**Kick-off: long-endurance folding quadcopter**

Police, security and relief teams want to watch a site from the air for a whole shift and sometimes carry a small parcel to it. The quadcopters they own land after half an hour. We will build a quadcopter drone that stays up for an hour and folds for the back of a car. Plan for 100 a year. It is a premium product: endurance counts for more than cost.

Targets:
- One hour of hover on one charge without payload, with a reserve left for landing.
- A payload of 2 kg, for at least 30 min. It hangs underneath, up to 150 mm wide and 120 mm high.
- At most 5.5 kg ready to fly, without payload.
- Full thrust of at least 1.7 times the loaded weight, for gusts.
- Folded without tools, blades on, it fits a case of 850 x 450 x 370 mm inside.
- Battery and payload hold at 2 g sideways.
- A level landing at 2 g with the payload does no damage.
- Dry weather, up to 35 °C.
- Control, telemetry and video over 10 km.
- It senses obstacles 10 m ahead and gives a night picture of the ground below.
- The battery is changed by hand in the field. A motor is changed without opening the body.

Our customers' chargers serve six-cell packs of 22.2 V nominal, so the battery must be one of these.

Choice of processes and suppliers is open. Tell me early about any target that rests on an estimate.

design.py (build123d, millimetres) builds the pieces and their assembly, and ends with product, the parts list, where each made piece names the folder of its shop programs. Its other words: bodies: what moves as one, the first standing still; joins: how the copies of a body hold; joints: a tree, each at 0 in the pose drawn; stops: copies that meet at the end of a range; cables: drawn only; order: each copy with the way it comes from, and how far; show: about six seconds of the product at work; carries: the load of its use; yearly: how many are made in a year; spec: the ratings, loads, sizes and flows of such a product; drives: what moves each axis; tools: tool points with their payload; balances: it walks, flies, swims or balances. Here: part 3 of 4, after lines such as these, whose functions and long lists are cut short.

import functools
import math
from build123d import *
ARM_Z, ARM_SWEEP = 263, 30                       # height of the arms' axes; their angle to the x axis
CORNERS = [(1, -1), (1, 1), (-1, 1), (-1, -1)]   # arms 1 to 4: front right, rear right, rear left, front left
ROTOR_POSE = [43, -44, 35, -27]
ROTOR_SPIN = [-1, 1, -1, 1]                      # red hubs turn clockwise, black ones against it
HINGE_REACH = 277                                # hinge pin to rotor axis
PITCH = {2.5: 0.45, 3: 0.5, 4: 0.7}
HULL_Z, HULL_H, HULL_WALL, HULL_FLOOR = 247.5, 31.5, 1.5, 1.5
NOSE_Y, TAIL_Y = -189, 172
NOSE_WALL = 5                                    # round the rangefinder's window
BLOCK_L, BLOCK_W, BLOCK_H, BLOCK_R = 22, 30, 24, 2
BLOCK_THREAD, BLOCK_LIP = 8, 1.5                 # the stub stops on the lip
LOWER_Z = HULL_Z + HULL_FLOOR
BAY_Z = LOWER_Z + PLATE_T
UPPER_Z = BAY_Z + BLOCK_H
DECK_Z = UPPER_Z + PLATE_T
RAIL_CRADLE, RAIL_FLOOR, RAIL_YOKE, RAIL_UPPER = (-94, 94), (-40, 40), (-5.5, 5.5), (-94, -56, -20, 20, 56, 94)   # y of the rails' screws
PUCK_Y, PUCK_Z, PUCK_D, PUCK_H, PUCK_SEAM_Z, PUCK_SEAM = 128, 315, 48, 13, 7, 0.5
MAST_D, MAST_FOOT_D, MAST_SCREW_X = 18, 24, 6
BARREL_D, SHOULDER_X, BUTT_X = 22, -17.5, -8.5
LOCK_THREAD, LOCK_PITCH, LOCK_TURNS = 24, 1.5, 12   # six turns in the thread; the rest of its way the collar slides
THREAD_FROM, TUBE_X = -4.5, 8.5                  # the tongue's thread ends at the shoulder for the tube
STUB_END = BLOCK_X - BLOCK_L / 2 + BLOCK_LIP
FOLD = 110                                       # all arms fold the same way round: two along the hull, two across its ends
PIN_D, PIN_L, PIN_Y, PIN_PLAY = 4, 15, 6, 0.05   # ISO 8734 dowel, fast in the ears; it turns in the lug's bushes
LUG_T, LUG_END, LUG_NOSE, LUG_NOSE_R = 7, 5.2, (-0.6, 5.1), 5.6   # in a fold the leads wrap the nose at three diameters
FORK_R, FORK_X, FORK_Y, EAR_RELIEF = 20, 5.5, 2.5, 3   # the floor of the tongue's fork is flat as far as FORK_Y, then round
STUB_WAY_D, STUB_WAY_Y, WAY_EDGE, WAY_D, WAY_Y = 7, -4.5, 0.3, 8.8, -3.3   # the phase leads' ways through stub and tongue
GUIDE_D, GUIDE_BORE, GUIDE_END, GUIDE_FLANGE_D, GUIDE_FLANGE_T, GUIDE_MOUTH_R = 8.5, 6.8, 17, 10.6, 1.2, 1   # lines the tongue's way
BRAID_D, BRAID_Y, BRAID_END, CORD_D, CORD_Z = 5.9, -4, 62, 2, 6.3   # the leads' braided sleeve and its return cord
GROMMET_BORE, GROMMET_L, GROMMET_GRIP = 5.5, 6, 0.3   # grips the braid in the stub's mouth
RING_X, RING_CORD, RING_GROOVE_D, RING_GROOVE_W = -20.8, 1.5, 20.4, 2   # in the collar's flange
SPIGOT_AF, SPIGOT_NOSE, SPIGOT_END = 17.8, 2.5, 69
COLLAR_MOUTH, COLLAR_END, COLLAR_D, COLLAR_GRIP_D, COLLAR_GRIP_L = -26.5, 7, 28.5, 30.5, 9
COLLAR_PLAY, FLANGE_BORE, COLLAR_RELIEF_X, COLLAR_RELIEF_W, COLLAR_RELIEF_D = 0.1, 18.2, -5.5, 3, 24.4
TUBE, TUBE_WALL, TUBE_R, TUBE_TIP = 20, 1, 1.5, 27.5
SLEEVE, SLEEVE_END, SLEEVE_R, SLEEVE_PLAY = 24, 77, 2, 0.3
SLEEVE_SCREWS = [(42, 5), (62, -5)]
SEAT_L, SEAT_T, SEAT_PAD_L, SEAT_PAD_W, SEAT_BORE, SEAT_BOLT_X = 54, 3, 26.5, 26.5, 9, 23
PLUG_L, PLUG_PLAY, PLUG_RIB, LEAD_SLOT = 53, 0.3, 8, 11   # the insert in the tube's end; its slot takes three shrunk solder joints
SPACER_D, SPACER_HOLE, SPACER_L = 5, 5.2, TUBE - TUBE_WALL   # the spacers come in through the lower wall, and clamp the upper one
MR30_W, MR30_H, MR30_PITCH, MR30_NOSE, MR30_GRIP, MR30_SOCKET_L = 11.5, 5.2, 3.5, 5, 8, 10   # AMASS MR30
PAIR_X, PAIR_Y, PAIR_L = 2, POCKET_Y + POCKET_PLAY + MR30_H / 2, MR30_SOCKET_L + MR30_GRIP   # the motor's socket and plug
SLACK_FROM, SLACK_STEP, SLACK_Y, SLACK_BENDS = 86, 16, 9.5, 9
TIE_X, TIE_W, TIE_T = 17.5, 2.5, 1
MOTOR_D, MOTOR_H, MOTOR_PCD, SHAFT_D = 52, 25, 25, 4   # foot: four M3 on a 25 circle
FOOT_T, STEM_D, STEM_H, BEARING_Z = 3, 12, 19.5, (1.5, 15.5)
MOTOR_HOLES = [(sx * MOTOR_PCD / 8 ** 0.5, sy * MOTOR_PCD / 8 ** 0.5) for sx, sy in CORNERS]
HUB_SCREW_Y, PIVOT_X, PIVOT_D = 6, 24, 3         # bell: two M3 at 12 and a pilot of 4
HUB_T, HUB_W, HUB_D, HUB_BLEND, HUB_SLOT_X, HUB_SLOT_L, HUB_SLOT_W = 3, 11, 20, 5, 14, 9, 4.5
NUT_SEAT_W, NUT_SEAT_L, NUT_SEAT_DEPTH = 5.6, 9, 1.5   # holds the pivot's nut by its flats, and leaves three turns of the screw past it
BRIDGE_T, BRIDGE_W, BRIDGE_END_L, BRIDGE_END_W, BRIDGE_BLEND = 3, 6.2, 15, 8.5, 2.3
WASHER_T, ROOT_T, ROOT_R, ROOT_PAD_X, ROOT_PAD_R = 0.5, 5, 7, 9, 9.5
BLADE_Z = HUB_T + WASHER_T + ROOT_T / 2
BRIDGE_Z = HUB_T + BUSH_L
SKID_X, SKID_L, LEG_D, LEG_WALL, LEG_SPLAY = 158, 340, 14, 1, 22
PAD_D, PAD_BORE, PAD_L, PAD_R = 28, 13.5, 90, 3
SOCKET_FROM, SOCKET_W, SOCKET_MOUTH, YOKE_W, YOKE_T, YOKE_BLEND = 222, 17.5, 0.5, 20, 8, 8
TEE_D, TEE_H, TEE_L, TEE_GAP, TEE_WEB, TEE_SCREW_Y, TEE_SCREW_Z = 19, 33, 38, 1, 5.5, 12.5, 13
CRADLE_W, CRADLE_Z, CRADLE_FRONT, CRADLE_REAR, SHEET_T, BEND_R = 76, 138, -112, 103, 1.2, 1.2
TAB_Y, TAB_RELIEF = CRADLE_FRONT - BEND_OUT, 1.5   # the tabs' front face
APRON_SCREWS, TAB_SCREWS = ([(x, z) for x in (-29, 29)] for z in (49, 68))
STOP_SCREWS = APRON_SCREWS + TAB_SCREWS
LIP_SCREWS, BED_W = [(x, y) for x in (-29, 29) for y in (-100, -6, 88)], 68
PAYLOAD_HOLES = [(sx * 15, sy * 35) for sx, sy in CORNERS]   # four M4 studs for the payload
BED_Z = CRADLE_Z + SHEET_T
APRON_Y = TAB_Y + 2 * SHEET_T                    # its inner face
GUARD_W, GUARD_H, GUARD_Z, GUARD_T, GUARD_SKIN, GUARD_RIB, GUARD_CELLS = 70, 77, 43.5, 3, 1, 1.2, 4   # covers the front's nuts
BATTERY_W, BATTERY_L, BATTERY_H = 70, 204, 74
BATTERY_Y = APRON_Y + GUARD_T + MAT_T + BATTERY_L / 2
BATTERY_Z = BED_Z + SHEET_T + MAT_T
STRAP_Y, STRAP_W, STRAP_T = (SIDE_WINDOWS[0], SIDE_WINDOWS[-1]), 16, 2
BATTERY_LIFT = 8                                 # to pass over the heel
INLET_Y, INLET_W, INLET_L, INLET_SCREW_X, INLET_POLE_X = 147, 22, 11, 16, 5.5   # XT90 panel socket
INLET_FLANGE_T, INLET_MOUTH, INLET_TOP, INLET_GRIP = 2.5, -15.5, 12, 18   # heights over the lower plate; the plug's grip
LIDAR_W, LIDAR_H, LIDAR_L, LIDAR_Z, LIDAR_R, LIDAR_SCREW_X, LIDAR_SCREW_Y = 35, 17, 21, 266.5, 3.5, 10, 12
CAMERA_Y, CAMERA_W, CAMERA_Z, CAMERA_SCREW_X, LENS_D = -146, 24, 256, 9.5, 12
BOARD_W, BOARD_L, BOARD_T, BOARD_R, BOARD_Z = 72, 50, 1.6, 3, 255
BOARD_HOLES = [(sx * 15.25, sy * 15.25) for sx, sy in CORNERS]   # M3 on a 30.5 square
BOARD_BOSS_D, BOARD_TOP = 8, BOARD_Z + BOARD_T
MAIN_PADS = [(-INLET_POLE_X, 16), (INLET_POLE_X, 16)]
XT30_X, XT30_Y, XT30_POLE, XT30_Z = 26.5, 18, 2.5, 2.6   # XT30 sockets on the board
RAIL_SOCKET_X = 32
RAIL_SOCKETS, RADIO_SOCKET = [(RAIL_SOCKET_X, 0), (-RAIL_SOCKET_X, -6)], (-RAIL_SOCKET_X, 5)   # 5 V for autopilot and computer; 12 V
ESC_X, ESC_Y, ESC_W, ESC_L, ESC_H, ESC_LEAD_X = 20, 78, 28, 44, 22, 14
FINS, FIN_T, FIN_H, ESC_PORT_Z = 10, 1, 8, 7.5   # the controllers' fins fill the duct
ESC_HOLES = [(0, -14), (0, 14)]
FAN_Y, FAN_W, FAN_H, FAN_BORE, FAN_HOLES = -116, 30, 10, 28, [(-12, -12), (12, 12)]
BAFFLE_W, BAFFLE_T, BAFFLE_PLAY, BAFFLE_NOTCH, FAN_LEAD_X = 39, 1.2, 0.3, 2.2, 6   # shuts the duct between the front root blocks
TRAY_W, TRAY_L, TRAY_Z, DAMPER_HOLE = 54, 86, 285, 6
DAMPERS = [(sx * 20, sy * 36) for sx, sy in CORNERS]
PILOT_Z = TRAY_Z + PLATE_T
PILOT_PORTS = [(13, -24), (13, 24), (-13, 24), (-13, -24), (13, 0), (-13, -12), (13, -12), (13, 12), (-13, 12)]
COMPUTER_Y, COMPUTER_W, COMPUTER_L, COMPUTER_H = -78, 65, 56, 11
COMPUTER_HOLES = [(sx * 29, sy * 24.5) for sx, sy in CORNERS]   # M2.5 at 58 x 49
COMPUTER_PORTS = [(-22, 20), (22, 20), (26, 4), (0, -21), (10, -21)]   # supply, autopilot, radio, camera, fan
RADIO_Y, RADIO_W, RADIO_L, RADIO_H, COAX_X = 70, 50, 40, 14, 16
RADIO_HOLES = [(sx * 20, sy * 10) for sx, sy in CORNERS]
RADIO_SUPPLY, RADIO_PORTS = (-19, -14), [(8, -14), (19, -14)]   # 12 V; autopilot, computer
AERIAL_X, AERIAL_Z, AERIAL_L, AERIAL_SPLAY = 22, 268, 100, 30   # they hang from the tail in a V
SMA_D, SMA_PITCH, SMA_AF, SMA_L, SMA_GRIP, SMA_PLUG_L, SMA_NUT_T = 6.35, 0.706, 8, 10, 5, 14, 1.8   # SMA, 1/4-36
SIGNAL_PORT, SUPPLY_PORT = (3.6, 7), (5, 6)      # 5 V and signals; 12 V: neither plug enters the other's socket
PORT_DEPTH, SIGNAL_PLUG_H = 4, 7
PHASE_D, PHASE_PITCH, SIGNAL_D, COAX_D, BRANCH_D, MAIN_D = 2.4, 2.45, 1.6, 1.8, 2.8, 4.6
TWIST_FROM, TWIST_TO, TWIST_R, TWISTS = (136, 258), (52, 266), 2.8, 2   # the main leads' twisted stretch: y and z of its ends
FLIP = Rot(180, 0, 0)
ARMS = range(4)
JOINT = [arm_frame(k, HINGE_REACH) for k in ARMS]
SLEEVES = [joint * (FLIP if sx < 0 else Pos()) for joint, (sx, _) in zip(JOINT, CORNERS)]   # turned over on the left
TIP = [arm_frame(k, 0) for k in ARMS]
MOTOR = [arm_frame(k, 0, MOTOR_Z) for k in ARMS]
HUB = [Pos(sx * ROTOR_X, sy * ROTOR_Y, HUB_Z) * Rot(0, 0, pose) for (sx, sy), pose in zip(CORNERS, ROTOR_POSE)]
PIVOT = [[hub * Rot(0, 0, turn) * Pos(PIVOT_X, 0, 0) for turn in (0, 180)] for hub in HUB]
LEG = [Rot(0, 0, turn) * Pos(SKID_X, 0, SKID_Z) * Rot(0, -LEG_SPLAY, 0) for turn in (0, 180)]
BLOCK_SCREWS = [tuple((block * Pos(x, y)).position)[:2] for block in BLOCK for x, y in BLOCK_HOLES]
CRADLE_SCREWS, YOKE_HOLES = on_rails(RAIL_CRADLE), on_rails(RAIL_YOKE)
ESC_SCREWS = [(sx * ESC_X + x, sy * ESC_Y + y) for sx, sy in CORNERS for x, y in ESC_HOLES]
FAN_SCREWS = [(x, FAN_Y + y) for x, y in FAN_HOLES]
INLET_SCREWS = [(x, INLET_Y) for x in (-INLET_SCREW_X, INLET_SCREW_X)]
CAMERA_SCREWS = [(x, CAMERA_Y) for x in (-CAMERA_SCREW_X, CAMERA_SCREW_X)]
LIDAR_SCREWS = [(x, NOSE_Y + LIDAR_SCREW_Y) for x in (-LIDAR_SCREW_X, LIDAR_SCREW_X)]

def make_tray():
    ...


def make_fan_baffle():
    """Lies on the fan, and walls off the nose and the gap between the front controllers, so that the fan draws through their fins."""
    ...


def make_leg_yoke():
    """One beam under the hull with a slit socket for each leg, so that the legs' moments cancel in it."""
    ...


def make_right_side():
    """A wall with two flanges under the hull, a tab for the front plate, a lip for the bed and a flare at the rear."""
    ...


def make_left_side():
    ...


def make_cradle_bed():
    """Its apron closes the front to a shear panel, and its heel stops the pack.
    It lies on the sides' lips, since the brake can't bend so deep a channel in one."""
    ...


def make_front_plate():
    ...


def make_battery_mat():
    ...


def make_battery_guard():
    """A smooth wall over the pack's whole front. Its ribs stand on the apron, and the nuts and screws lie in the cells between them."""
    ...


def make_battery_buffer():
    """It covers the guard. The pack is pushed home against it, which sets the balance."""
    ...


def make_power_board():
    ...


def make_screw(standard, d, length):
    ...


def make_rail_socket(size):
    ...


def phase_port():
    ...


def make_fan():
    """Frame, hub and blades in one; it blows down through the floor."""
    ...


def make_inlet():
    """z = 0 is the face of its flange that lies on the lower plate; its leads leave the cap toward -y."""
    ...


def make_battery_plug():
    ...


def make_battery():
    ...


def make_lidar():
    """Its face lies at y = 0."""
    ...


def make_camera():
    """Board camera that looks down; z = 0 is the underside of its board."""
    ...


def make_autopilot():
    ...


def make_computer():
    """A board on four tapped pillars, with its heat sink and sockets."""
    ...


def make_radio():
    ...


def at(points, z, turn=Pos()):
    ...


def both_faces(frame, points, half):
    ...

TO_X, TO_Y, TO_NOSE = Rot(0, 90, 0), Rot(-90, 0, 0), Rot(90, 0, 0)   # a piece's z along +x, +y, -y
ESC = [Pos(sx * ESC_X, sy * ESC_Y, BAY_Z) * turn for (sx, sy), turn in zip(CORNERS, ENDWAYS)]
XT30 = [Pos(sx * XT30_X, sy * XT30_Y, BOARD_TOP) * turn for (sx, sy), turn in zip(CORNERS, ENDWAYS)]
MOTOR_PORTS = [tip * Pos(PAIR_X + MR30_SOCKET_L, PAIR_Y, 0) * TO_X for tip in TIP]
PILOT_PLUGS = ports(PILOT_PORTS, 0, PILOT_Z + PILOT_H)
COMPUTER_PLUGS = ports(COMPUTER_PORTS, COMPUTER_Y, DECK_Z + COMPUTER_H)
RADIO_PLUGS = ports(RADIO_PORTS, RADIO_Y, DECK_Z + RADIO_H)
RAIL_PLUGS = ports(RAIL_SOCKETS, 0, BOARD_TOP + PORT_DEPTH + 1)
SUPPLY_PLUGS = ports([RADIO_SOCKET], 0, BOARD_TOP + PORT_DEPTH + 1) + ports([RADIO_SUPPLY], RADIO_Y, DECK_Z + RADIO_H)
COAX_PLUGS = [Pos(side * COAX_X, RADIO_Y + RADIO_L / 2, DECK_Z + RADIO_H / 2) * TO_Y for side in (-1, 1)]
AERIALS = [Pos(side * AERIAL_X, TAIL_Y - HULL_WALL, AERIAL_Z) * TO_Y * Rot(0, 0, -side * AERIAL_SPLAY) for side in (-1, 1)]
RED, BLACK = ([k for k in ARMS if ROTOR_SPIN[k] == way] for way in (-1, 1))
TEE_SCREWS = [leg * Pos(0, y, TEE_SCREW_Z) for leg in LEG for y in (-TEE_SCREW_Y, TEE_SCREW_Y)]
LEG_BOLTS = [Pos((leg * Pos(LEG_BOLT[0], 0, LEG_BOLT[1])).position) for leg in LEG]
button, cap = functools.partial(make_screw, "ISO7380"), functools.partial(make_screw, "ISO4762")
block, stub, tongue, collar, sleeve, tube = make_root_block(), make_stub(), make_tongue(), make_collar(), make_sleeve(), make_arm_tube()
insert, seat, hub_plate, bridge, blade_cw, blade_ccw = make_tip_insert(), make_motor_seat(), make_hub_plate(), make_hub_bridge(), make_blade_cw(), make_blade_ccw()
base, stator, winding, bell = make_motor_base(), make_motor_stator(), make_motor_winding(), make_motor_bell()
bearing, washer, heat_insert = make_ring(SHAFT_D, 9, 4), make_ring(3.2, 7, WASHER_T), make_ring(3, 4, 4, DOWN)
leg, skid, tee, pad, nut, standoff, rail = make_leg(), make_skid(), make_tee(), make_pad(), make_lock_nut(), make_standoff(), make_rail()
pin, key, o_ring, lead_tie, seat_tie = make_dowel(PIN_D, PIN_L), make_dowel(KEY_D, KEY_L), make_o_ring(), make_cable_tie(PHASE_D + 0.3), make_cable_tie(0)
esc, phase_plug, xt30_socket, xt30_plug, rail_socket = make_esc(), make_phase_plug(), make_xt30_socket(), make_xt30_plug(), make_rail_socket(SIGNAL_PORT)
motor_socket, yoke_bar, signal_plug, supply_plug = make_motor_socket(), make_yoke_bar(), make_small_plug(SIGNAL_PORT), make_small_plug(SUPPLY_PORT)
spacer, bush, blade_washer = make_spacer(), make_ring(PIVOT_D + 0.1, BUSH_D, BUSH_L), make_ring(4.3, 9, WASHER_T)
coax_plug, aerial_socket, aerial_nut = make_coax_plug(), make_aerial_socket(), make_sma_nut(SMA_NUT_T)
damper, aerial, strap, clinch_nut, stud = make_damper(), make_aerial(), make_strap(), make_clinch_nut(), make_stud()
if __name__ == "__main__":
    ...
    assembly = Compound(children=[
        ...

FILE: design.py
        *[j * Pos(0, PIN_Y, -PIN_L / 2) * pin for j in JOINT],  # Hinge pin
        *[j * Pos(RING_X, 0, 0) * TO_X * o_ring for j in JOINT],  # Collar O-ring
        *[s * sleeve for s in SLEEVES],  # Arm sleeve
        *[j * tube for j in JOINT],  # Arm tube
        *[p * button(2.5, 6) for s in SLEEVES for p in both_faces(s, SLEEVE_SCREWS, SLEEVE / 2)],  # Sleeve screw
        *[t * insert for t in TIP],  # Tip insert
        *[t * Pos(x, 0, -TUBE / 2) * spacer for t in TIP for x in (-SEAT_BOLT_X, SEAT_BOLT_X)],  # Seat spacer
        *[t * Pos(0, 0, TUBE / 2) * seat for t in TIP],  # Motor seat
        *[t * Pos(x, 0, -TUBE / 2) * FLIP * washer for t in TIP for x in (-SEAT_BOLT_X, SEAT_BOLT_X)],  # Seat washer
        *[t * Pos(x, 0, -TUBE / 2 - WASHER_T) * FLIP * button(3, 25) for t in TIP for x in (-SEAT_BOLT_X, SEAT_BOLT_X)],  # Seat bolt
        *[t * p * make_screw("ISO10642", 3, 6) for t in TIP for p in at(MOTOR_HOLES, TUBE / 2, FLIP)],  # Motor screw
        *[t * Pos(TIE_X, 0, 0) * lead_tie for t in TIP],  # Lead tie
        *[t * Pos(-TIE_X, 0, 0) * seat_tie for t in TIP],  # Seat tie
        *[m * base for m in MOTOR],  # Motor base
        *[m * stator for m in MOTOR],  # Motor stator
        *[m * winding for m in MOTOR],  # Motor winding
        *[m * Pos(0, 0, z) * bearing for m in MOTOR for z in BEARING_Z],  # Motor bearing
        *[h * Pos(0, 0, -MOTOR_H) * bell for h in HUB],  # Motor bell
        *[HUB[k] * hub_plate for k in RED],  # Red hub plate
        *[HUB[k] * hub_plate for k in BLACK],  # Black hub plate
        *[HUB[k] * Pos(0, 0, BRIDGE_Z) * bridge for k in RED],  # Red hub bridge
        *[HUB[k] * Pos(0, 0, BRIDGE_Z) * bridge for k in BLACK],  # Black hub bridge
        *[h * Pos(0, y, HUB_T) * button(3, 8) for h in HUB for y in (-HUB_SCREW_Y, HUB_SCREW_Y)],  # Hub screw
        *[p * Pos(0, 0, BLADE_Z) * blade_cw for k in RED for p in PIVOT[k]],  # Blade CW
        *[p * Pos(0, 0, BLADE_Z) * blade_ccw for k in BLACK for p in PIVOT[k]],  # Blade CCW
        *[p * Pos(0, 0, HUB_T) * bush for pair in PIVOT for p in pair],  # Blade bush
        *[p * Pos(0, 0, HUB_T) * blade_washer for pair in PIVOT for p in pair],  # Blade washer
        *[p * Pos(0, 0, BRIDGE_Z - WASHER_T) * blade_washer for pair in PIVOT for p in pair],  # Blade wave washer
        *[p * Pos(0, 0, BRIDGE_Z + BRIDGE_T) * button(3, 16) for pair in PIVOT for p in pair],  # Pivot screw
        *[p * Pos(0, 0, NUT_SEAT_DEPTH) * FLIP * nut for pair in PIVOT for p in pair],  # Pivot nut
        Pos(0, 0, HULL_Z) * make_leg_yoke(),  # Leg yoke-1

        *[p * button(3, 20) for p in at(YOKE_HOLES, HULL_Z - YOKE_T, FLIP)],  # Yoke screw
        *[g * leg for g in LEG],  # Leg
        *[p * Pos(0, -YOKE_W / 2, 0) * TO_NOSE * button(3, 25) for p in LEG_BOLTS],  # Leg bolt
        *[p * Pos(0, YOKE_W / 2, 0) * TO_Y * nut for p in LEG_BOLTS],  # Leg nut
        *[g * skid for g in LEG],  # Skid
        *[g * tee for g in LEG],  # Tee
        *[p * Pos(TEE_WEB, 0, 0) * TO_X * cap(3, 16) for p in TEE_SCREWS],  # Tee screw
        *[p * Pos(-TEE_WEB, 0, 0) * TO_X * FLIP * nut for p in TEE_SCREWS],  # Tee nut
        *[g * Pos(0, end * (SKID_L - PAD_L) / 2, 0) * pad for g in LEG for end in (-1, 1)],  # Skid pad
        Pos(0, 0, CRADLE_Z) * make_right_side(),  # Right cradle side-1
        Pos(0, 0, CRADLE_Z) * make_left_side(),  # Left cradle side-1
        Pos(0, 0, BED_Z) * make_cradle_bed(),  # Cradle bed-1
        *[p * button(3, 4) for p in at(LIP_SCREWS, CRADLE_Z, FLIP)],  # Bed screw
        *[p * clinch_nut for p in at(LIP_SCREWS, BED_Z + SHEET_T)],  # Bed nut
        *[p * button(3, 8) for p in at(CRADLE_SCREWS, HULL_Z - SHEET_T, FLIP)],  # Cradle screw
        Pos(0, TAB_Y, CRADLE_Z) * TO_NOSE * make_front_plate(),  # Front plate-1
        *[Pos(x, TAB_Y - SHEET_T, CRADLE_Z + z) * TO_NOSE * button(3, 5) for x, z in STOP_SCREWS],  # Front screw
        *[Pos(x, TAB_Y + SHEET_T, CRADLE_Z + z) * TO_Y * clinch_nut for x, z in TAB_SCREWS],  # Front nut
        *[Pos(x, APRON_Y, CRADLE_Z + z) * TO_Y * clinch_nut for x, z in APRON_SCREWS],  # Apron nut
        *[p * stud for p in at(PAYLOAD_HOLES, BED_Z + SHEET_T, FLIP)],  # Payload stud
        Pos(0, 0, BED_Z + SHEET_T) * make_battery_mat(),  # Battery mat-1
        Pos(0, APRON_Y, CRADLE_Z + GUARD_Z) * TO_Y * make_battery_guard(),  # Battery guard-1
        Pos(0, APRON_Y + GUARD_T, CRADLE_Z + GUARD_Z) * TO_Y * make_battery_buffer(),  # Battery buffer-1
        Pos(0, BATTERY_Y, BATTERY_Z) * make_battery(),  # Battery-1
        *[Pos(0, y, CRADLE_Z) * strap for y in STRAP_Y],  # Battery strap
        Pos(0, INLET_Y, BAY_Z) * make_inlet(),  # Battery socket-1
        Pos(0, INLET_Y, BAY_Z) * make_battery_plug(),  # Battery plug-1
        *[p * button(3, 12) for p in at(INLET_SCREWS, HULL_Z, FLIP)],  # Socket screw
        *[p * nut for p in at(INLET_SCREWS, BAY_Z + INLET_FLANGE_T)],  # Socket nut
        Pos(0, 0, BOARD_Z) * make_power_board(),  # Power board-1
        *[p * heat_insert for p in at(BOARD_HOLES, BOARD_Z)],  # Board insert
        *[p * button(3, 6) for p in at(BOARD_HOLES, BOARD_TOP)],  # Board screw
        *[p * xt30_socket for p in XT30],  # Power socket
        *[p * xt30_plug for p in XT30],  # Power plug
        *[p * rail_socket for p in at(RAIL_SOCKETS, BOARD_TOP)],  # Rail socket
        Pos(*RADIO_SOCKET, BOARD_TOP) * make_rail_socket(SUPPLY_PORT),  # Radio supply socket-1
        *[p * esc for p in ESC],  # Speed controller
        *[p * button(2.5, 6) for p in at(ESC_SCREWS, LOWER_Z, FLIP)],  # Controller screw
        Pos(0, FAN_Y, BAY_Z) * make_fan(),  # Fan-1
        Pos(0, FAN_Y, BAY_Z) * make_fan_baffle(),  # Fan baffle-1
        *[p * button(3, 20) for p in at(FAN_SCREWS, HULL_Z, FLIP)],  # Fan screw
        *[p * nut for p in at(FAN_SCREWS, BAY_Z + FAN_H + BAFFLE_T)],  # Fan nut
        *[p * phase_port() * phase_plug for p in ESC],  # Phase plug
        *[p * motor_socket for p in MOTOR_PORTS],  # Motor socket
        *[p * phase_plug for p in MOTOR_PORTS],  # Motor plug
        Pos(0, NOSE_Y, LIDAR_Z) * make_lidar(),  # Lidar-1
        *[p * button(2.5, 16) for p in at(LIDAR_SCREWS, HULL_Z, FLIP)],  # Lidar screw
        Pos(0, CAMERA_Y, CAMERA_Z) * make_camera(),  # Night camera-1
        *[p * make_screw("TAPPING", 2.2, 6.5) for p in at(CAMERA_SCREWS, CAMERA_Z + 1.2)],  # Camera screw
        *[p * damper for p in at(DAMPERS, (DECK_Z + TRAY_Z) / 2)],  # Damper
        Pos(0, 0, TRAY_Z) * make_tray(),  # Autopilot tray-1
        Pos(0, 0, PILOT_Z) * make_autopilot(),  # Autopilot-1
        Pos(0, COMPUTER_Y, DECK_Z) * make_computer(),  # Computer-1
        Pos(0, RADIO_Y, DECK_Z) * make_radio(),  # Radio-1
        *[Pos(0, y) * p * button(2.5, 6) for y, holes in ((COMPUTER_Y, COMPUTER_HOLES), (RADIO_Y, RADIO_HOLES)) for p in at(holes, UPPER_Z, FLIP)],  # Unit screw
        *[p * coax_plug for p in COAX_PLUGS],  # Coax plug
        *[p * aerial_socket for p in AERIALS],  # Aerial socket
        *[p * Pos(0, 0, HULL_WALL) * aerial_nut for p in AERIALS],  # Aerial nut
        *[p * Pos(0, 0, SMA_L - SMA_GRIP) * aerial for p in AERIALS],  # Aerial
        *[Pos(p) * supply_plug for p in SUPPLY_PLUGS],  # Radio supply plug
        *[Pos(p) * signal_plug for p in PILOT_PLUGS + COMPUTER_PLUGS + RADIO_PLUGS + RAIL_PLUGS],  # Signal plug
    ])


# ================================================================ product
def names(piece, count, first=0):
    return [f"{piece}-{first + n + 1}" for n in range(count)]


def on_arm(k, *pieces):
    """The copies on arm k of pieces given as a name, or as (name, copies on each arm)."""
    counted = [(p, 1) if isinstance(p, str) else p for p in pieces]
    return [name for piece, count in counted for name in names(piece, count, k * count)]


def by_hand(k):
    """Hub plate, bridge and the two blades of rotor k."""
    colour, hand, n = ("Red", "CW", RED.index(k)) if k in RED else ("Black", "CCW", BLACK.index(k))
    return [f"{colour} hub plate-{n + 1}", f"{colour} hub bridge-{n + 1}", *names(f"Blade {hand}", 2, 2 * n)]


def spot(frame, x=0, y=0, z=0):
    return [round(v, 3) for v in (frame * Pos(x, y, z)).position]


def way(frame, x=0, y=0, z=0):
    return [round(v, 5) for v in (frame * Pos(x, y, z)).position - frame.position]


def cable(d, finish, corners, bend=None):
    """A cable along (body, point) corners, each rounded to a little over three diameters."""
    bend, points = bend or 3.2 * d, [Vector(p) for _, p in corners]
    runs = [(b - a).normalized() for a, b in zip(points, points[1:])]
    through = [(corners[0][0], points[0], runs[0])]
    for (body, _), p, u, v in zip(corners[1:], points[1:], runs, runs[1:]):
        turn = math.radians(u.get_angle(v))
        back = bend * math.tan(turn / 2)
        through += [(body, p, u)] if turn < 0.01 else [(body, p - u * back, u), (body, p + v * back, v)]
    through.append((corners[-1][0], points[-1], runs[-1]))
    kept = [t for t, after in zip(through, through[1:]) if (after[1] - t[1]).length > 0.8] + through[-1:]
    return {"d": d, "finish": finish, "through": [[body, [round(c, 2) for c in p], [round(c, 4) for c in u]] for body, p, u in kept]}


def lead(d, finish, *points):
    return cable(d, finish, [("body", p) for p in points])


def through_joint(k, dy=0, dz=0):
    """The braid's path, from the grommet in the stub's mouth, beside the lug and through the guide."""
    fixed = [(STUB_END - BLOCK_LIP, 0), (STUB_END + 2 * GROMMET_L, 0), (SHOULDER_X - GROMMET_L, BRAID_Y), (BUTT_X, BRAID_Y), (LUG_NOSE[0], (BRAID_Y + WAY_Y) / 2)]
    sliding = [(FORK_X, WAY_Y), (GUIDE_END + GROMMET_L, WAY_Y), (SLEEVE_SCREWS[0][0], 0), (BRAID_END, 0)]
    return [(body, spot(JOINT[k], x, y + dy, dz)) for body, points in (("body", fixed), (f"arm {k + 1}", sliding)) for x, y in points]


def braid(k):
    """A braided nylon sleeve on the three phase leads, shrunk on at both ends. The grommet holds it, so it wraps the lug without sliding,
    and a fold draws 18 of it through the guide."""
    return cable(BRAID_D, "black fabric", through_joint(k))


def return_cord(k):
    """Shock cord, 140 long when free, tied to the braid's end and round the tip insert's post: its 3 N draw the braid back as the arm unfolds."""
    post, side = HINGE_REACH - SEAT_BOLT_X, -(PLUG_RIB + CORD_D) / 2
    points = [(BRAID_END - CORD_D, 0, (BRAID_D + CORD_D) / 2), (SLACK_FROM - 2 * CORD_D, 0, CORD_Z), (post - 2 * SLACK_STEP, 0, CORD_Z), (post - SPACER_D, side, CORD_Z / 2), (post + SPACER_D, side, 0)]
    return cable(CORD_D, "black fabric", [(f"arm {k + 1}", spot(JOINT[k], *p)) for p in points])


def arm_lead(k, level):
    """One of three silicone phase leads. They lie in a trefoil in the braid, and snake through the tube above each other with 35 of slack:
    a fold takes 18, drawing out the tip insert 27."""
    arm, (sx, sy) = f"arm {k + 1}", CORNERS[k]
    dy, dz = PHASE_PITCH / 3 ** 0.5 * (0.5 if level else -1), level * PHASE_PITCH / 2
    joint, outward = through_joint(k, dy, dz), Vector(way(JOINT[k], 1))
    mouth, start = Vector(joint[0][1]), Vector(sx * ESC_X, sy * (ESC_Y + ESC_L / 2 + MR30_GRIP), BAY_Z + ESC_PORT_Z + level * MR30_PITCH)
    turn = mouth + outward * ((start.X - mouth.X) / outward.X)
    slack = [(SLACK_FROM - HINGE_REACH + n * SLACK_STEP, SLACK_Y if n % 2 else -SLACK_Y) for n in range(SLACK_BENDS)]
    flat = [(SPIGOT_END + 5 - HINGE_REACH, 0), *slack, (slack[-1][0] + SLACK_STEP, PAIR_Y), (-SEAT_BOLT_X, PAIR_Y)]
    corners = [("body", start), ("body", (turn.X, turn.Y, (start.Z + 2 * mouth.Z) / 3)), ("body", mouth + outward * BLOCK_LIP), *joint[1:],
               *[(arm, spot(TIP[k], x, y, level * PHASE_PITCH)) for x, y in flat], *[(arm, spot(TIP[k], x, PAIR_Y, level * MR30_PITCH)) for x in (PAIR_X - MR30_GRIP, PAIR_X)]]
    return cable(PHASE_D, "black rubber", corners)


def motor_lead(k, level):
    """From the motor's plug it loops out of the tube's end, and runs back under a tie to the stator."""
    z, outside, loop, foot = level * PHASE_PITCH, -TUBE / 2 - PHASE_D / 2 - 0.1, TUBE_TIP + 6.5, TUBE / 2 + SEAT_T + 1.6
    points = [(PAIR_X + PAIR_L, PAIR_Y, level * MR30_PITCH), (loop, PAIR_Y, level * MR30_PITCH), (loop, outside, z - 2), (9 - 3 * level, outside, z - 2),
              (-3 * level - 1, outside - 9, 4 + level), (-3 * level, outside - 9, foot), (-3 * level, -9.5, foot)]
    return cable(PHASE_D, "black rubber", [(f"arm {k + 1}", spot(TIP[k], *p)) for p in points])


def main_lead(pole, finish):
    """From the inlet to the board, low in the bay and twisted with its fellow, which keeps its field from the compass."""
    (y0, z0), (y1, z1), steps = TWIST_FROM, TWIST_TO, 6 * TWISTS
    twist = [(pole * TWIST_R * math.cos(n * math.pi / 3), y0 + (y1 - y0) * n / steps, z0 + (z1 - z0) * n / steps + pole * TWIST_R * math.sin(n * math.pi / 3)) for n in range(steps + 1)]
    x, y = pole * INLET_POLE_X, MAIN_PADS[0][1]
    return lead(MAIN_D, finish, (pole * TWIST_R, INLET_Y - INLET_L / 2, z0), *twist, (x, y1 - 15, OVER_BOARD), (x, y, OVER_BOARD), (x, y, BOARD_TOP))


def branch_lead(k, pole, finish):
    """From a plug on the board to its controller, in an S that gives the plug its 5 of travel."""
    (sx, sy), z = CORNERS[k], BOARD_TOP + XT30_Z
    x0, x1, y0, y1 = sx * XT30_X + sy * pole * XT30_POLE, sx * ESC_LEAD_X + sy * pole * XT30_POLE, XT30_Y + 17, ESC_Y - ESC_L / 2
    return lead(BRANCH_D, finish, (x0, sy * y0, z), (x0, sy * (y0 + 5), z), (x1, sy * (y1 - 5), z), (x1, sy * y1, z))


def plug_top(plug):
    return plug + Vector(0, 0, SIGNAL_PLUG_H)


def signal(start, end, height, *via):
    """A signal lead that rises from `start`, crosses at `height` and drops into the plug at `end`."""
    last = Vector(start[-1])
    return lead(SIGNAL_D, "grey rubber", *start, (last.X, last.Y, height), *[(x, y, height) for x, y in via], (end.X, end.Y, height), plug_top(end))


LOW, MID, HIGH, OVER_BOARD, ON_DECK = 302, 310.5, 315, 271.6, 280   # heights at which leads cross
PULSE_WAY = [(RAIL_SOCKET_X, ESC_Y - ESC_L / 2, ARM_Z), (RAIL_SOCKET_X, 46, ARM_Z), (34.6, 30, 268), (34.6, 8.2, 268)]   # from a controller to the deck's cable way
BATTERY_END = BATTERY_Y + BATTERY_L / 2
POLES_COLOURED = [(-1, "black rubber"), (1, "red rubber")]
CABLES = [stretch(k, level) for k in ARMS for stretch in (arm_lead, motor_lead) for level in (-1, 0, 1)] + [cord(k) for k in ARMS for cord in (braid, return_cord)]
for pole, colour in POLES_COLOURED:
    x = pole * (MAIN_D / 2 + 0.1)
    CABLES += [lead(MAIN_D, colour, (x, BATTERY_END, 196), (x, BATTERY_END + 10, 196), (x, BATTERY_END + 26, 184), (x, INLET_Y, 184), (x, INLET_Y, BAY_Z + INLET_MOUTH - INLET_GRIP)),
               main_lead(pole, colour), *[branch_lead(k, pole, colour) for k in ARMS]]
CABLES += [lead(COAX_D, "black rubber", spot(plug, z=SMA_PLUG_L), spot(plug, z=SMA_PLUG_L + 4), (side * 8, 118, DECK_Z + RADIO_H / 2), (side * 8, 128, AERIAL_Z), (side * 8, 140, AERIAL_Z),
                spot(aerial, z=-SMA_L - 6), spot(aerial, z=-SMA_L)) for side, plug, aerial in zip((-1, 1), COAX_PLUGS, AERIALS)]
CABLES += [signal([(sx * x, sy * y, z) for x, y, z in PULSE_WAY], plug, (MID + HIGH) / 2) for (sx, sy), plug in zip(CORNERS, PILOT_PLUGS)]
CABLES += [
    signal([plug_top(RAIL_PLUGS[0])], PILOT_PLUGS[4], MID),
    signal([plug_top(RAIL_PLUGS[1])], COMPUTER_PLUGS[0], LOW + 2),
    signal([plug_top(SUPPLY_PLUGS[0])], SUPPLY_PLUGS[1], LOW + 2),
    signal([(-8, NOSE_Y + LIDAR_L - 4, LIDAR_Z + LIDAR_H / 2), (-8, NOSE_Y + LIDAR_L - 4, 283), (-8, -150, 283), (-40, -112, 283), (-40, -12, 283)], PILOT_PLUGS[5], MID),
    signal([plug_top(COMPUTER_PLUGS[1])], PILOT_PLUGS[6], HIGH),
    signal([plug_top(RADIO_PLUGS[0])], PILOT_PLUGS[7], HIGH),
    # a loop of 80 lets the canopy be lifted and the puck's plug be pulled
    signal([(0, PUCK_Y, PUCK_Z), (0, PUCK_Y, ON_DECK), (0, 155, ON_DECK), (-15, 155, ON_DECK), (-15, 114, ON_DECK), (0, 106, 283), (0, 94, 295), (0, 60, 295)], PILOT_PLUGS[8], HIGH),
    signal([(FAN_LEAD_X, FAN_Y - FAN_W / 2 - run, BAY_Z + FAN_H - SIGNAL_D) for run in (0, 9)], COMPUTER_PLUGS[4], LOW - 1),
    signal([plug_top(COMPUTER_PLUGS[2])], RADIO_PLUGS[1], LOW + 2, (41, -50), (41, 42)),
    signal([(0, CAMERA_Y, CAMERA_Z + 4)], COMPUTER_PLUGS[3], LOW - 3)]

MOTOR_NAME = "brushless outrunner motor 4608, 340 rpm/V, 6S, 28 A peak, 18 slots 24 poles"
PRINTED = {"material": "PA12", "finish": "#303136 plastic"}
CARBON = "#26272b plastic"
LAMINATE = {"material": "phenolic laminate", "finish": CARBON}
MACHINED = {"material": "aluminium 6061-T6", "finish": "#2c2d31 anodised aluminium"}
ANODISED_BLACK = "#121214 anodised aluminium"
HUB_RED, HUB_BLACK = ({"material": "aluminium 7075-T6", "finish": colour} for colour in ("#a3121f anodised aluminium", ANODISED_BLACK))
SHEET = {"material": "aluminium 5052-H32", "finish": "#141416 paint"}


def thread(d, start, end, male=False, pitch=None):
    return {"male": male, "d": d, "pitch": pitch or PITCH[d], "from": list(start), "to": list(end)}


def tapped(d, points, z0, z1):
    return [thread(d, (x, y, z0), (x, y, z1)) for x, y in points]


def unit(name, grams, finish="black plastic", material="ABS", **more):
    return {"bought": name, "grams": grams, "finish": finish, "material": material, **more}


def bright(standard):
    return {"bought": standard, "finish": "stainless steel"}


def black(standard):
    return {"bought": standard, "finish": "blackened steel"}


PIECES = {
    "Hull": {"folder": "hull", **PRINTED},
    "Canopy": {"folder": "canopy", "material": "PA12", "finish": "#15171b paint"},
    "Mast": {"folder": "mast", **PRINTED, "finish": "black plastic"},
    "Arm sleeve": {"folder": "arm_sleeve", **PRINTED},
    "Tip insert": {"folder": "tip_insert", **PRINTED},
    "Tee": {"folder": "tee", **PRINTED},
    "Lead guide": {"folder": "lead_guide", **PRINTED},
    "Fan baffle": {"folder": "fan_baffle", **PRINTED},
    "Battery guard": {"folder": "battery_guard", **PRINTED},
    "Lower plate": {"folder": "lower_plate", **LAMINATE},
    "Upper plate": {"folder": "upper_plate", **LAMINATE},
    "Autopilot tray": {"folder": "autopilot_tray", **LAMINATE},
    "Root block": {"folder": "root_block", **MACHINED},
    "Arm stub": {"folder": "arm_stub", **MACHINED},
    "Lock collar": {"folder": "lock_collar", **MACHINED, "threads": [thread(LOCK_THREAD, (COLLAR_RELIEF_X + COLLAR_RELIEF_W, 0, 0), (COLLAR_END, 0, 0), False, LOCK_PITCH)]},
    "Hinge tongue": {"folder": "hinge_tongue", **MACHINED, "finish": ANODISED_BLACK, "threads": [thread(LOCK_THREAD, (THREAD_FROM, 0, 0), (TUBE_X, 0, 0), True, LOCK_PITCH)]},
    "Hinge bush": {"folder": "hinge_bush", "material": "phosphor bronze", "finish": "bronze"},
    "Motor seat": {"folder": "motor_seat", **MACHINED, "finish": ANODISED_BLACK},
    "Leg yoke": {"folder": "leg_yoke", **MACHINED},
    "Yoke bar": {"folder": "yoke_bar", **MACHINED, "finish": "aluminium"},
    "Red hub plate": {"folder": "hub_plate", **HUB_RED},
    "Black hub plate": {"folder": "hub_plate", **HUB_BLACK},
    "Red hub bridge": {"folder": "hub_bridge", **HUB_RED},
    "Black hub bridge": {"folder": "hub_bridge", **HUB_BLACK},
    "Right cradle side": {"folder": "right_cradle_side", **SHEET},
    "Left cradle side": {"folder": "left_cradle_side", **SHEET},
    "Cradle bed": {"folder": "cradle_bed", **SHEET},
    "Frame rail": {"folder": "frame_rail", **SHEET, "finish": ANODISED_BLACK},
    "Front plate": {"folder": "front_plate", **SHEET},
    "Battery mat": {"folder": "battery_mat", "material": "foam", "finish": "#2b2c2f foam"},
    "Battery buffer": {"folder": "battery_buffer", "material": "foam", "finish": "#2b2c2f foam"},
    "Power board": {"folder": "power_board", "material": "FR4", "finish": "green"},
    "Arm tube": unit("woven carbon tube 20 x 20 x 1, supplied cut to 296 and drilled", 34, CARBON, "carbon fibre"),
    "Leg": unit("woven carbon tube 14 x 1, ground, 239 long", 15, CARBON, "carbon fibre"),
    "Skid": unit("woven carbon tube 14 x 1, ground, 340 long", 21.5, CARBON, "carbon fibre"),
    **{f"Blade {hand}": unit(f"folding propeller blade 17 x 7 {hand}, carbon fibre, sold in balanced pairs, 7500 rpm at most", 17, "#34373c plastic", "carbon fibre") for hand in ("CW", "CCW")},
    "Motor base": unit(MOTOR_NAME, 8, "#121214 paint", "aluminium", threads=tapped(3, MOTOR_HOLES, 0, FOOT_T)),
    "Motor stator": unit(MOTOR_NAME, 44, "steel", "steel"),
    "Motor winding": unit(MOTOR_NAME, 34, "#a8262a paint", "copper"),
    "Motor bearing": unit(MOTOR_NAME, 1, "steel", "steel"),   # size 684, shielded
    "Motor bell": unit(MOTOR_NAME, 45, "#18181b paint", "aluminium", threads=tapped(3, [(0, -HUB_SCREW_Y), (0, HUB_SCREW_Y)], MOTOR_H, STEM_H + 0.4)),
    "Speed controller": unit("brushless speed controller 6S 40 A, 60 A peak, with finned heat sink, current sensor and limiter, telemetry, MR30 phase socket and leads", 36, "#1d3c78 paint", "aluminium",
                             threads=tapped(2.5, ESC_HOLES, 0, 5)),
    "Fan": unit("fan 30 x 30 x 10, 5 V 1 W, 10 m3/h", 8, material="PBT-GF30"),
    **{name: unit("MR30 three-pole plug 15 A, 30 A peak", 1.5, "yellow plastic", "PA6") for name in ("Phase plug", "Motor plug")},
    "Motor socket": unit("MR30 three-pole socket 15 A, 30 A peak", 1.5, "yellow plastic", "PA6"),
    "Power socket": unit("XT30 board socket 15 A, 30 A peak", 2, "yellow plastic", "PA6"),
    "Power plug": unit("XT30 plug 15 A, 30 A peak", 2, "yellow plastic", "PA6"),
    "Rail socket": unit("keyed board socket, 3 poles at 2 mm, 2 A", 0.4, "white plastic", "PA6"),
    "Radio supply socket": unit("keyed board socket, 2 poles at 2.5 mm, 3 A", 0.4, "red plastic", "PA6"),
    "Radio supply plug": unit("keyed plug, 2 poles at 2.5 mm, 3 A", 0.3, "red plastic", "PA6"),
    "Signal plug": unit("keyed signal plug 2 A", 0.3, "white plastic", "PA6"),
    "Battery": unit("semi-solid lithium-ion battery pack 6S 22.2 V 27 Ah, 150 A peak, with protection board, fuse, thermistor and pull loop", 2000, "#17171a plastic"),
    "Battery socket": unit("XT90 panel socket with angled cap, 90 A, 120 A peak", 12, "yellow plastic", "PA6"),
    "Battery plug": unit("XT90-S anti-spark plug 90 A, 120 A peak", 10, "yellow plastic", "PA6"),
    "Battery strap": unit("hook-and-loop webbing strap 16 x 2 x 400", 8, "black fabric", "fabric"),
    "Autopilot": unit("autopilot 5 V 2.5 W with gyroscopes, accelerometers and barometer", 45, "#3a3d42 plastic"),
    "Computer": unit("single-board computer 5 V 7 W with heat sink and pillars", 42, "green plastic", "FR4", threads=tapped(2.5, COMPUTER_HOLES, 0, 6)),
    "Radio": unit("radio air unit for control, telemetry and video, 12 V 6 W, 15 km", 55, "aluminium", "aluminium",
                  threads=tapped(2.5, RADIO_HOLES, 0, 6) + [thread(SMA_D, (x, RADIO_L / 2, RADIO_H / 2), (x, RADIO_L / 2 + SMA_GRIP, RADIO_H / 2), True, SMA_PITCH) for x in (-COAX_X, COAX_X)]),
    "Aerial": unit("dipole aerial 2.4 GHz, right-angle SMA", 8, threads=[thread(SMA_D, (0, 0, 0), (0, 0, SMA_GRIP + 1), False, SMA_PITCH)]),
    "Coax plug": unit("SMA plug on RG178 coax", 2, "brass", "brass", threads=[thread(SMA_D, (0, 0, 0), (0, 0, SMA_GRIP + 1), False, SMA_PITCH)]),
    "Aerial socket": unit("SMA bulkhead socket on RG178 coax", 2.5, "brass", "brass", threads=[thread(SMA_D, (0, 0, 0), (0, 0, SMA_L), True, SMA_PITCH)]),
    "Aerial nut": unit("SMA bulkhead nut 1/4-36", 0.4, "brass", "brass", threads=[thread(SMA_D, (0, 0, 0), (0, 0, SMA_NUT_T), False, SMA_PITCH)]),
    "GNSS puck": unit("GNSS receiver with compass and safety switch, 5 V 0.5 W", 28, "#1b1c20 paint", threads=tapped(2.5, [(-MAST_SCREW_X, 0), (MAST_SCREW_X, 0)], 0, 8)),
    "Lidar": unit("lidar rangefinder 12 m, 5 V 0.6 W", 12, "#050507 paint", threads=tapped(2.5, [(x, LIDAR_SCREW_Y) for x, _ in LIDAR_SCREWS], -LIDAR_H / 2, 7 - LIDAR_H / 2)),
    "Night camera": unit("low-light board camera with M12 lens of 12 mm, 5 V 1 W", 9),
    "Damper": unit("silicone damping ball for 6 mm holes", 1, "#2a62b8 rubber", "silicone"),
    "Skid pad": unit("foam sleeve 13.5 x 28 x 90", 5, "#2b2c2f foam", "foam"),
    "Lead tie": unit("nylon cable tie 2.5 x 100", 0.3, material="PA6"),
    "Seat tie": unit("nylon cable tie 2.5 x 100", 0.3, material="PA6"),
    "Standoff": unit("aluminium hexagon standoff M3 x 24, tapped through", 1.3, "aluminium", "aluminium", threads=tapped(3, [(0, 0)], 0, BLOCK_H)),
    "Seat spacer": unit("aluminium spacer 3.2 x 5 x 19", 0.6, "aluminium", "aluminium"),
    "Floor bush": unit("aluminium spacer 3.5 x 7 x 1.5", 0.1, "aluminium", "aluminium"),
    "Blade bush": unit("steel spacer bush 3.1 x 4 x 6", 0.2, "stainless steel", "stainless steel"),
    "Blade washer": unit("nylon shim washer 4.3 x 9 x 0.5", 0.03, material="PA6"),
    "Blade wave washer": unit("light wave spring washer 4.3 x 9, three waves, strip 0.12, 1.1 high when free, 30 N at 0.5", 0.05, "stainless steel", "stainless spring steel 301"),
    "Hinge pin": unit("hardened dowel pin ISO 8734 4 m6 x 15", 1.5, "stainless steel", "stainless steel 420"),
    "Hinge disc spring": unit("disc spring washer DIN 2093 A 8 x 4.2 x 0.4, 0.6 high when free, 210 N at 0.45", 0.1, "stainless steel", "stainless spring steel 301"),
    "Lead grommet": unit("silicone cable grommet 5.5 x 14.3 x 6", 0.9, "black rubber", "silicone"),
    "Stub key": {"bought": "ISO2338 3x5"},
    "Collar O-ring": {"bought": "ORING 18x1.5"}, "Pivot screw": bright("ISO7380 M3x16"),
    "Board insert": {"bought": "INSERT M3x4"}, "Payload stud": {"bought": "STUD M4x10"}, "Seat washer": black("ISO7089 M3"),
    **{name: {"bought": "CLINCH M3"} for name in ("Front nut", "Apron nut", "Bed nut", "Rail lower nut", "Rail upper nut")},
    "Rail lower screw": black("ISO7380 M3x10"), "Rail upper screw": black("ISO7380 M3x5"),
    **{name: {"bought": "ISO10511 M3"} for name in ("Pivot nut", "Leg nut", "Tee nut", "Socket nut", "Fan nut")},
    "Canopy screw": bright("ISO4762 M3x30"), "Canopy rear screw": {"bought": "ISO4762 M3x20"}, "Mast screw": {"bought": "ISO4762 M2.5x30"},
    "Sleeve screw": bright("ISO7380 M2.5x6"), "Tee screw": bright("ISO4762 M3x16"), "Motor screw": {"bought": "ISO10642 M3x6"},
    "Board screw": {"bought": "ISO7380 M3x6"}, "Camera screw": {"bought": "TAPPING 2.2x6.5"}, "Unit screw": {"bought": "ISO7380 M2.5x6"},
    "Hull screw": black("ISO7380 M3x10"), "Controller screw": black("ISO7380 M2.5x6"), "Fan screw": black("ISO7380 M3x20"),
    "Floor screw": black("ISO7380 M3x8"), "Deck screw": black("ISO7380 M3x8"), "Pinch screw": black("ISO4762 M4x25"), "Seat bolt": black("ISO7380 M3x25"),
    "Hub screw": black("ISO7380 M3x8"), "Yoke screw": black("ISO7380 M3x20"), "Leg bolt": black("ISO7380 M3x25"),
    "Cradle screw": black("ISO7380 M3x8"), "Bed screw": black("ISO7380 M3x4"), "Front screw": black("ISO7380 M3x5"), "Socket screw": black("ISO7380 M3x12"), "Lidar screw": black("ISO7380 M2.5x16")}

ABOVE, BELOW, AHEAD, BEHIND = [0, 0, 1], [0, 0, -1], [0, -1, 0], [0, 1, 0]
BLADE_STOWED, BLADE_FOLD = 85, (-90, 137)   # backward as far as the motor's bell, forward as far as the hub's screw


def put(copies, source=None, travel=30, **more):
    step = {"put": [copies] if isinstance(copies, str) else copies, **more}
    return {**step, "from": source, "travel": travel} if source else step


def group(name, *steps):
    return {"group": name, "steps": list(steps)}


def stowed(k):
    """Arm k ready to fold: its collar run back, and its blades folded along it."""
    inward = Vector(way(JOINT[k], -1))
    rotor = round(ROTOR_SPIN[k] * (math.degrees(math.atan2(inward.Y, inward.X)) - ROTOR_POSE[k]) - 90) % 360
    return {f"lock {k + 1}": 360 * LOCK_TURNS, f"rotor {k + 1}": rotor, f"blade {k + 1}a": BLADE_STOWED, f"blade {k + 1}b": -BLADE_STOWED}


BODIES, JOINTS, STOPS, JOINS, DRIVES, ARM_STEPS, PROPELLER_STEPS = {"body": []}, [], [], [], [], [], []

for k in ARMS:
    n, outward, inward = k + 1, way(JOINT[k], 1), way(JOINT[k], -1)
    hub_plate_k, bridge_k, *blades = by_hand(k)
    stub_k, tongue_k, collar_k, ring_k, pin_k, tube_k, bell_k = on_arm(k, "Arm stub", "Hinge tongue", "Lock collar", "Collar O-ring", "Hinge pin", "Arm tube", "Motor bell")
    block_k, key_k, guide_k, grommet_k = on_arm(k, "Root block", "Stub key", "Lead guide", "Lead grommet")
    hinge_bushes, discs = on_arm(k, ("Hinge bush", 2)), on_arm(k, ("Hinge disc spring", 2))
    motor = on_arm(k, "Motor base", "Motor stator", "Motor winding", ("Motor bearing", 2))
    bushes, washers, wave_washers = (on_arm(k, (piece, 2)) for piece in ("Blade bush", "Blade washer", "Blade wave washer"))
    joint_screws = on_arm(k, ("Sleeve screw", 4))
    BODIES[f"collar {n}"] = [collar_k, ring_k]
    BODIES[f"arm {n}"] = [tongue_k, pin_k, guide_k, *discs, *motor, *joint_screws,
                          *on_arm(k, "Arm sleeve", "Arm tube", "Tip insert", "Motor seat", ("Seat bolt", 2), ("Motor screw", 4),
                                  ("Seat washer", 2), ("Seat spacer", 2), "Motor socket", "Motor plug", "Lead tie", "Seat tie")]
    BODIES[f"rotor {n}"] = [bell_k, hub_plate_k, bridge_k, *bushes, *washers, *wave_washers, *on_arm(k, ("Hub screw", 2), ("Pivot screw", 2), ("Pivot nut", 2))]
    JOINTS += [{"name": f"lock {n}", "type": "screw", "on": "body", "moves": f"collar {n}", "at": spot(JOINT[k]), "axis": inward, "pitch": LOCK_PITCH,
                "range": [0, 360 * LOCK_TURNS], "holds_by": [ring_k, stub_k]},
               {"name": f"fold {n}", "type": "hinge", "on": "body", "moves": f"arm {n}", "at": spot(JOINT[k], 0, PIN_Y), "axis": way(JOINT[k], z=1),
                "range": [0, FOLD], "after": stowed(k), "holds_by": [discs[0], hinge_bushes[0]]},
               {"name": f"rotor {n}", "type": "hinge", "on": f"arm {n}", "moves": f"rotor {n}", "at": spot(HUB[k]), "axis": [0, 0, ROTOR_SPIN[k]]}]
    for letter, pivot, blade, washer_k in zip("ab", PIVOT[k], blades, wave_washers):
        BODIES[f"blade {n}{letter}"] = [blade]
        JOINTS.append({"name": f"blade {n}{letter}", "type": "hinge", "on": f"rotor {n}", "moves": f"blade {n}{letter}", "at": spot(pivot, z=BLADE_Z),
                       "axis": [0, 0, ROTOR_SPIN[k]], "range": list(BLADE_FOLD), "holds_by": [washer_k, blade]})
    STOPS += [{"joint": f"lock {n}", "at": 0, "between": [collar_k, stub_k]}, {"joint": f"lock {n}", "at": 360 * LOCK_TURNS, "between": [collar_k, "Hull-1"]},
              {"joint": f"fold {n}", "at": 0, "between": [tongue_k, stub_k]}, {"joint": f"fold {n}", "at": FOLD, "between": [tongue_k, stub_k]}]
    plugs = [("Phase plug", "Speed controller"), ("Motor plug", "Motor socket"), ("Power plug", "Power socket")]
    JOINS += [[pin_k, tongue_k, "press"], *[[piece, stub_k, "press"] for piece in (*hinge_bushes, grommet_k)], [guide_k, tongue_k, "glue"],
              [key_k, block_k, "press"], [block_k, stub_k, "clamp"],   # 4 kN in the pinch screw press the neck at twice what full thrust lifts off
              [f"Power socket-{n}", "Power board-1", "solder"], *[[tie, tube_k, "tie"] for tie in on_arm(k, "Lead tie", "Seat tie")],
              [tongue_k, tube_k, "glue"],   # epoxy; the screws hold it while it cures, and back it up
              *[[*on_arm(k, plug, socket), "press"] for plug, socket in plugs]]   # sprung contacts, parted by hand
    # direct drive: 0.028 N m an ampere, less 0.5 A idle, gives 0.43 N m at 16 A and 0.77 at 28 A; 33 N take 6,100 rpm, 0.7 N m and 20.5 V
    DRIVES.append({"joint": f"rotor {n}", "by": [f"Motor stator-{n}", bell_k], "rated": 0.43, "peak": 0.77, "speed": 6100 * 6})
    ARM_STEPS += [group(f"motor {n}", put(motor + [bell_k]), put(f"Motor seat-{n}", BELOW), put(on_arm(k, ("Motor screw", 4)), BELOW)),
                  group(f"pair {n}", put(f"Motor socket-{n}"), put(f"Motor plug-{n}", outward, 8)),
                  group(f"tip {n}", put(f"Tip insert-{n}"), put(f"@pair {n}", way(TIP[k], y=1), 10)),
                  group(f"collar {n}", put(collar_k), put(ring_k, inward, 10)),
                  group(f"tongue {n}", put(tongue_k), put(guide_k, inward)),
                  # a short slave pin holds the disc springs on the lug until the hinge pin pushes it out
                  group(f"arm {n}", put(stub_k), *[put(piece, side, 10) for pair in (hinge_bushes, discs) for piece, side in zip(pair, (ABOVE, BELOW))],
                        put(f"@tongue {n}", outward), put(pin_k, ABOVE), put(f"@collar {n}", inward, 90), put(grommet_k, inward, 10),
                        put(tube_k, outward, 70), put(f"Arm sleeve-{n}", outward, 310),
                        put(joint_screws[0::2], way(SLEEVES[k], z=1)), put(joint_screws[1::2], way(SLEEVES[k], z=-1)), put(f"@tip {n}", outward, 60),
                        put(on_arm(k, ("Seat spacer", 2)), BELOW), put(f"@motor {n}", ABOVE), put(on_arm(k, ("Seat washer", 2)), BELOW), put(on_arm(k, ("Seat bolt", 2)), BELOW),
                        put(on_arm(k, "Lead tie", "Seat tie"), in_place="tied")),
                  put(f"@arm {n}", outward, 50), put(f"Pinch screw-{n}", ABOVE, 40)]
    PROPELLER_STEPS += [group(f"propeller {n}", put(hub_plate_k), put(bushes, ABOVE), put(washers, ABOVE), put(blades, ABOVE), put(wave_washers, ABOVE), put(bridge_k, ABOVE),
                              put(on_arm(k, ("Pivot screw", 2)), ABOVE), put(on_arm(k, ("Pivot nut", 2)), BELOW)),
                        put(f"@propeller {n}", ABOVE), put(on_arm(k, ("Hub screw", 2)), ABOVE)]

GEAR_STEPS = []
for k, frame in enumerate(LEG):
    n, pads = k + 1, on_arm(k, ("Skid pad", 2))
    JOINS += [*[[f"Tee-{n}", f"{tube}-{n}", "clamp"] for tube in ("Leg", "Skid")], ["Leg yoke-1", f"Leg-{n}", "clamp"],
              *[[pad, f"Skid-{n}", "press"] for pad in pads]]   # foam, stretched on by hand
    ends = [way(frame, y=-1), way(frame, y=1)]
    GEAR_STEPS += [group(f"skid {n}", put(f"Tee-{n}"), put(f"Leg-{n}", way(frame, z=1)), put(f"Skid-{n}", ends[0], SKID_L / 2 + TEE_L),
                         put(on_arm(k, ("Tee screw", 2)), way(frame, 1)), put(on_arm(k, ("Tee nut", 2)), way(frame, -1)),
                         *[put(pad, end, PAD_L + 5) for pad, end in zip(pads, ends)]),
                   put(f"@skid {n}", way(frame, z=-1), 40)]

SOCKETS = ["Autopilot-1"] * len(PILOT_PORTS) + ["Computer-1"] * len(COMPUTER_PORTS) + ["Radio-1"] * len(RADIO_PORTS) + names("Rail socket", 2)
SIGNAL_PLUGS, BOARD_SOCKETS = names("Signal plug", len(SOCKETS)), names("Rail socket", 2) + ["Radio supply socket-1"]
PUCK_PLUG, BOARD_PLUGS = SIGNAL_PLUGS[len(PILOT_PORTS) - 1], SIGNAL_PLUGS[-2:] + ["Radio supply plug-1"]
DECK_PLUGS = [plug for plug in SIGNAL_PLUGS if plug not in (PUCK_PLUG, *BOARD_PLUGS)] + ["Radio supply plug-2"]
BED_NUTS = names("Bed nut", len(LIP_SCREWS)) + names("Payload stud", len(PAYLOAD_HOLES))
FRONT_NUTS = {"Left cradle side-1": ["Front nut-1"], "Right cradle side-1": ["Front nut-2"]}
RAIL_NUTS = {rail: (on_arm(k, ("Rail lower nut", len(RAIL_CRADLE))), on_arm(k, ("Rail upper nut", len(RAIL_UPPER)))) for k, rail in enumerate(names("Frame rail", 2))}
CLINCHED = {"Cradle bed-1": BED_NUTS + names("Apron nut", 2), **FRONT_NUTS, **{rail: lower + upper for rail, (lower, upper) in RAIL_NUTS.items()}}
TAPED = {"Autopilot-1": "Autopilot tray-1", "Battery mat-1": "Cradle bed-1", "Battery guard-1": "Cradle bed-1", "Battery buffer-1": "Battery guard-1"}
JOINS += [*[[s, "Power board-1", "solder"] for s in BOARD_SOCKETS],
          *[[d, plate, "snap"] for d in names("Damper", 4) for plate in ("Upper plate-1", "Autopilot tray-1")],
          *[[*pair, "press"] for pair in (*zip(SIGNAL_PLUGS, SOCKETS), ("Radio supply plug-1", "Radio supply socket-1"), ("Radio supply plug-2", "Radio-1"),
                                          ("Battery plug-1", "Battery socket-1"))],   # sprung contacts, parted by hand
          *[[nut, sheet, "press"] for sheet, nuts in CLINCHED.items() for nut in nuts],   # the sheet flows into each nut's knurl and groove
          *[[i, "Hull-1", "press"] for i in names("Board insert", 4)],   # knurled and set hot
          *[[b, "Hull-1", "press"] for b in names("Floor bush", 8)],
          *[[s, held, "tie"] for s in names("Battery strap", 2) for held in ("Battery-1", *FRONT_NUTS)],   # closed by hook and loop
          *[[piece, under, "glue"] for piece, under in TAPED.items()]]   # double-sided tape

# Screws that run into metal without a lock nut get medium threadlocker, and the collars' threads grease
ORDER = [
    put("Hull-1"), put(names("Board insert", 4) + names("Floor bush", 8), ABOVE), put("Lidar-1", path=[[0, NOSE_WALL + 1, 0], [0, 0, 40]]), put(names("Lidar screw", 2), BELOW),
    put(names("Aerial socket", 2), path=[[0, -SMA_L - 1, 0], [0, 0, 30]]), put(names("Aerial nut", 2), BEHIND, 10),
    put("Lower plate-1", path=[[0, 0, 6], [0, -2, 0], [0, 0, 40]]), put("Night camera-1", ABOVE, 40), put(names("Camera screw", 2), ABOVE),
    put(names("Root block", 4) + names("Standoff", 4), ABOVE, 40), put(names("Stub key", 4), ABOVE),
    put(names("Floor screw", len(BLOCK_SCREWS)) + names("Hull screw", 4), BELOW),
    *[group(rail, put(rail), put(lower, path=[[0, 0, 2], [15 * side, 0, 0]]), put(upper, path=[[0, 0, -2], [15 * side, 0, 0]]), put(bar, [side, 0, 0]))
      for side, bar, (rail, (lower, upper)) in zip((1, -1), names("Yoke bar", 2), RAIL_NUTS.items())],
    put([f"@{rail}" for rail in RAIL_NUTS], ABOVE, 40), put(names("Rail lower screw", 4), BELOW),
    put("Leg yoke-1", BELOW), put(names("Yoke screw", 4), BELOW),
    put("Fan-1", ABOVE), put("Fan baffle-1", ABOVE), put(names("Fan screw", 2), BELOW), put(names("Fan nut", 2), ABOVE),
    group("board", put("Power board-1"), put(names("Power socket", 4) + BOARD_SOCKETS, ABOVE)),
    put(["@board", "Battery socket-1"], ABOVE, 50),   # soldered together on the bench, by the main leads
    put(names("Board screw", 4), ABOVE), put(names("Socket screw", 2), BELOW), put(names("Socket nut", 2), ABOVE, 40),
    put(names("Speed controller", 4), ABOVE, 40), put(names("Controller screw", len(ESC_SCREWS)), BELOW),
    *[put(f"Power plug-{k + 1}", path=[[0, 6 * CORNERS[k][1], 0], [0, 0, 40]]) for k in ARMS], put(BOARD_PLUGS, ABOVE),
    *[group(side, put(side), put(nuts, BEHIND, 10)) for side, nuts in FRONT_NUTS.items()],
    group("cradle", put("Cradle bed-1"), put(BED_NUTS, ABOVE, 15), put(names("Apron nut", 2), BEHIND, 10), put("Battery mat-1", ABOVE, 15),
          put("@Left cradle side-1", [-1, 0, 0]), put("@Right cradle side-1", [1, 0, 0]), put(names("Bed screw", len(LIP_SCREWS)), BELOW),
          put("Front plate-1", AHEAD), put(names("Front screw", 4), AHEAD), put("Battery guard-1", BEHIND), put("Battery buffer-1", BEHIND)),
    put("@cradle", BELOW), put(names("Cradle screw", 4), BELOW),
    *GEAR_STEPS, put(names("Leg bolt", 2), AHEAD), put(names("Leg nut", 2), BEHIND, 10),
    *ARM_STEPS,
    *[put(f"Phase plug-{k + 1}", path=[[0, 6 * CORNERS[k][1], 0], [0, 0, 30]]) for k in ARMS],
    group("deck", put("Upper plate-1"), put(["Computer-1", "Radio-1"], ABOVE), put(names("Unit screw", 8), BELOW), put(names("Coax plug", 2), BEHIND),
          put(names("Damper", 4), ABOVE), put("Autopilot tray-1", ABOVE), put("Autopilot-1", ABOVE)),
    put("@deck", ABOVE), put(names("Deck screw", len(BLOCK_SCREWS)) + names("Rail upper screw", 2 * len(RAIL_UPPER)), ABOVE),
    put(DECK_PLUGS, ABOVE, 40),
    group("canopy", put("Canopy-1"), put("Mast-1", ABOVE), put("GNSS puck-1", ABOVE), put(names("Mast screw", 2), BELOW, 40)),
    put(PUCK_PLUG, ABOVE, 40), put("@canopy", ABOVE, 60), put(names("Canopy screw", 2) + names("Canopy rear screw", 2), ABOVE, 50),
    *PROPELLER_STEPS,
    put(names("Aerial", 2), BEHIND, 10),
    put("Battery-1", path=[[0, 0, BATTERY_LIFT], [0, 240, 0]]), put(names("Battery strap", 2), in_place="threaded"), put("Battery plug-1", BELOW)]


def every(joint, value):
    return {f"{joint} {k + 1}": value for k in ARMS}


STOWED = {joint: value for k in ARMS for joint, value in stowed(k).items()}
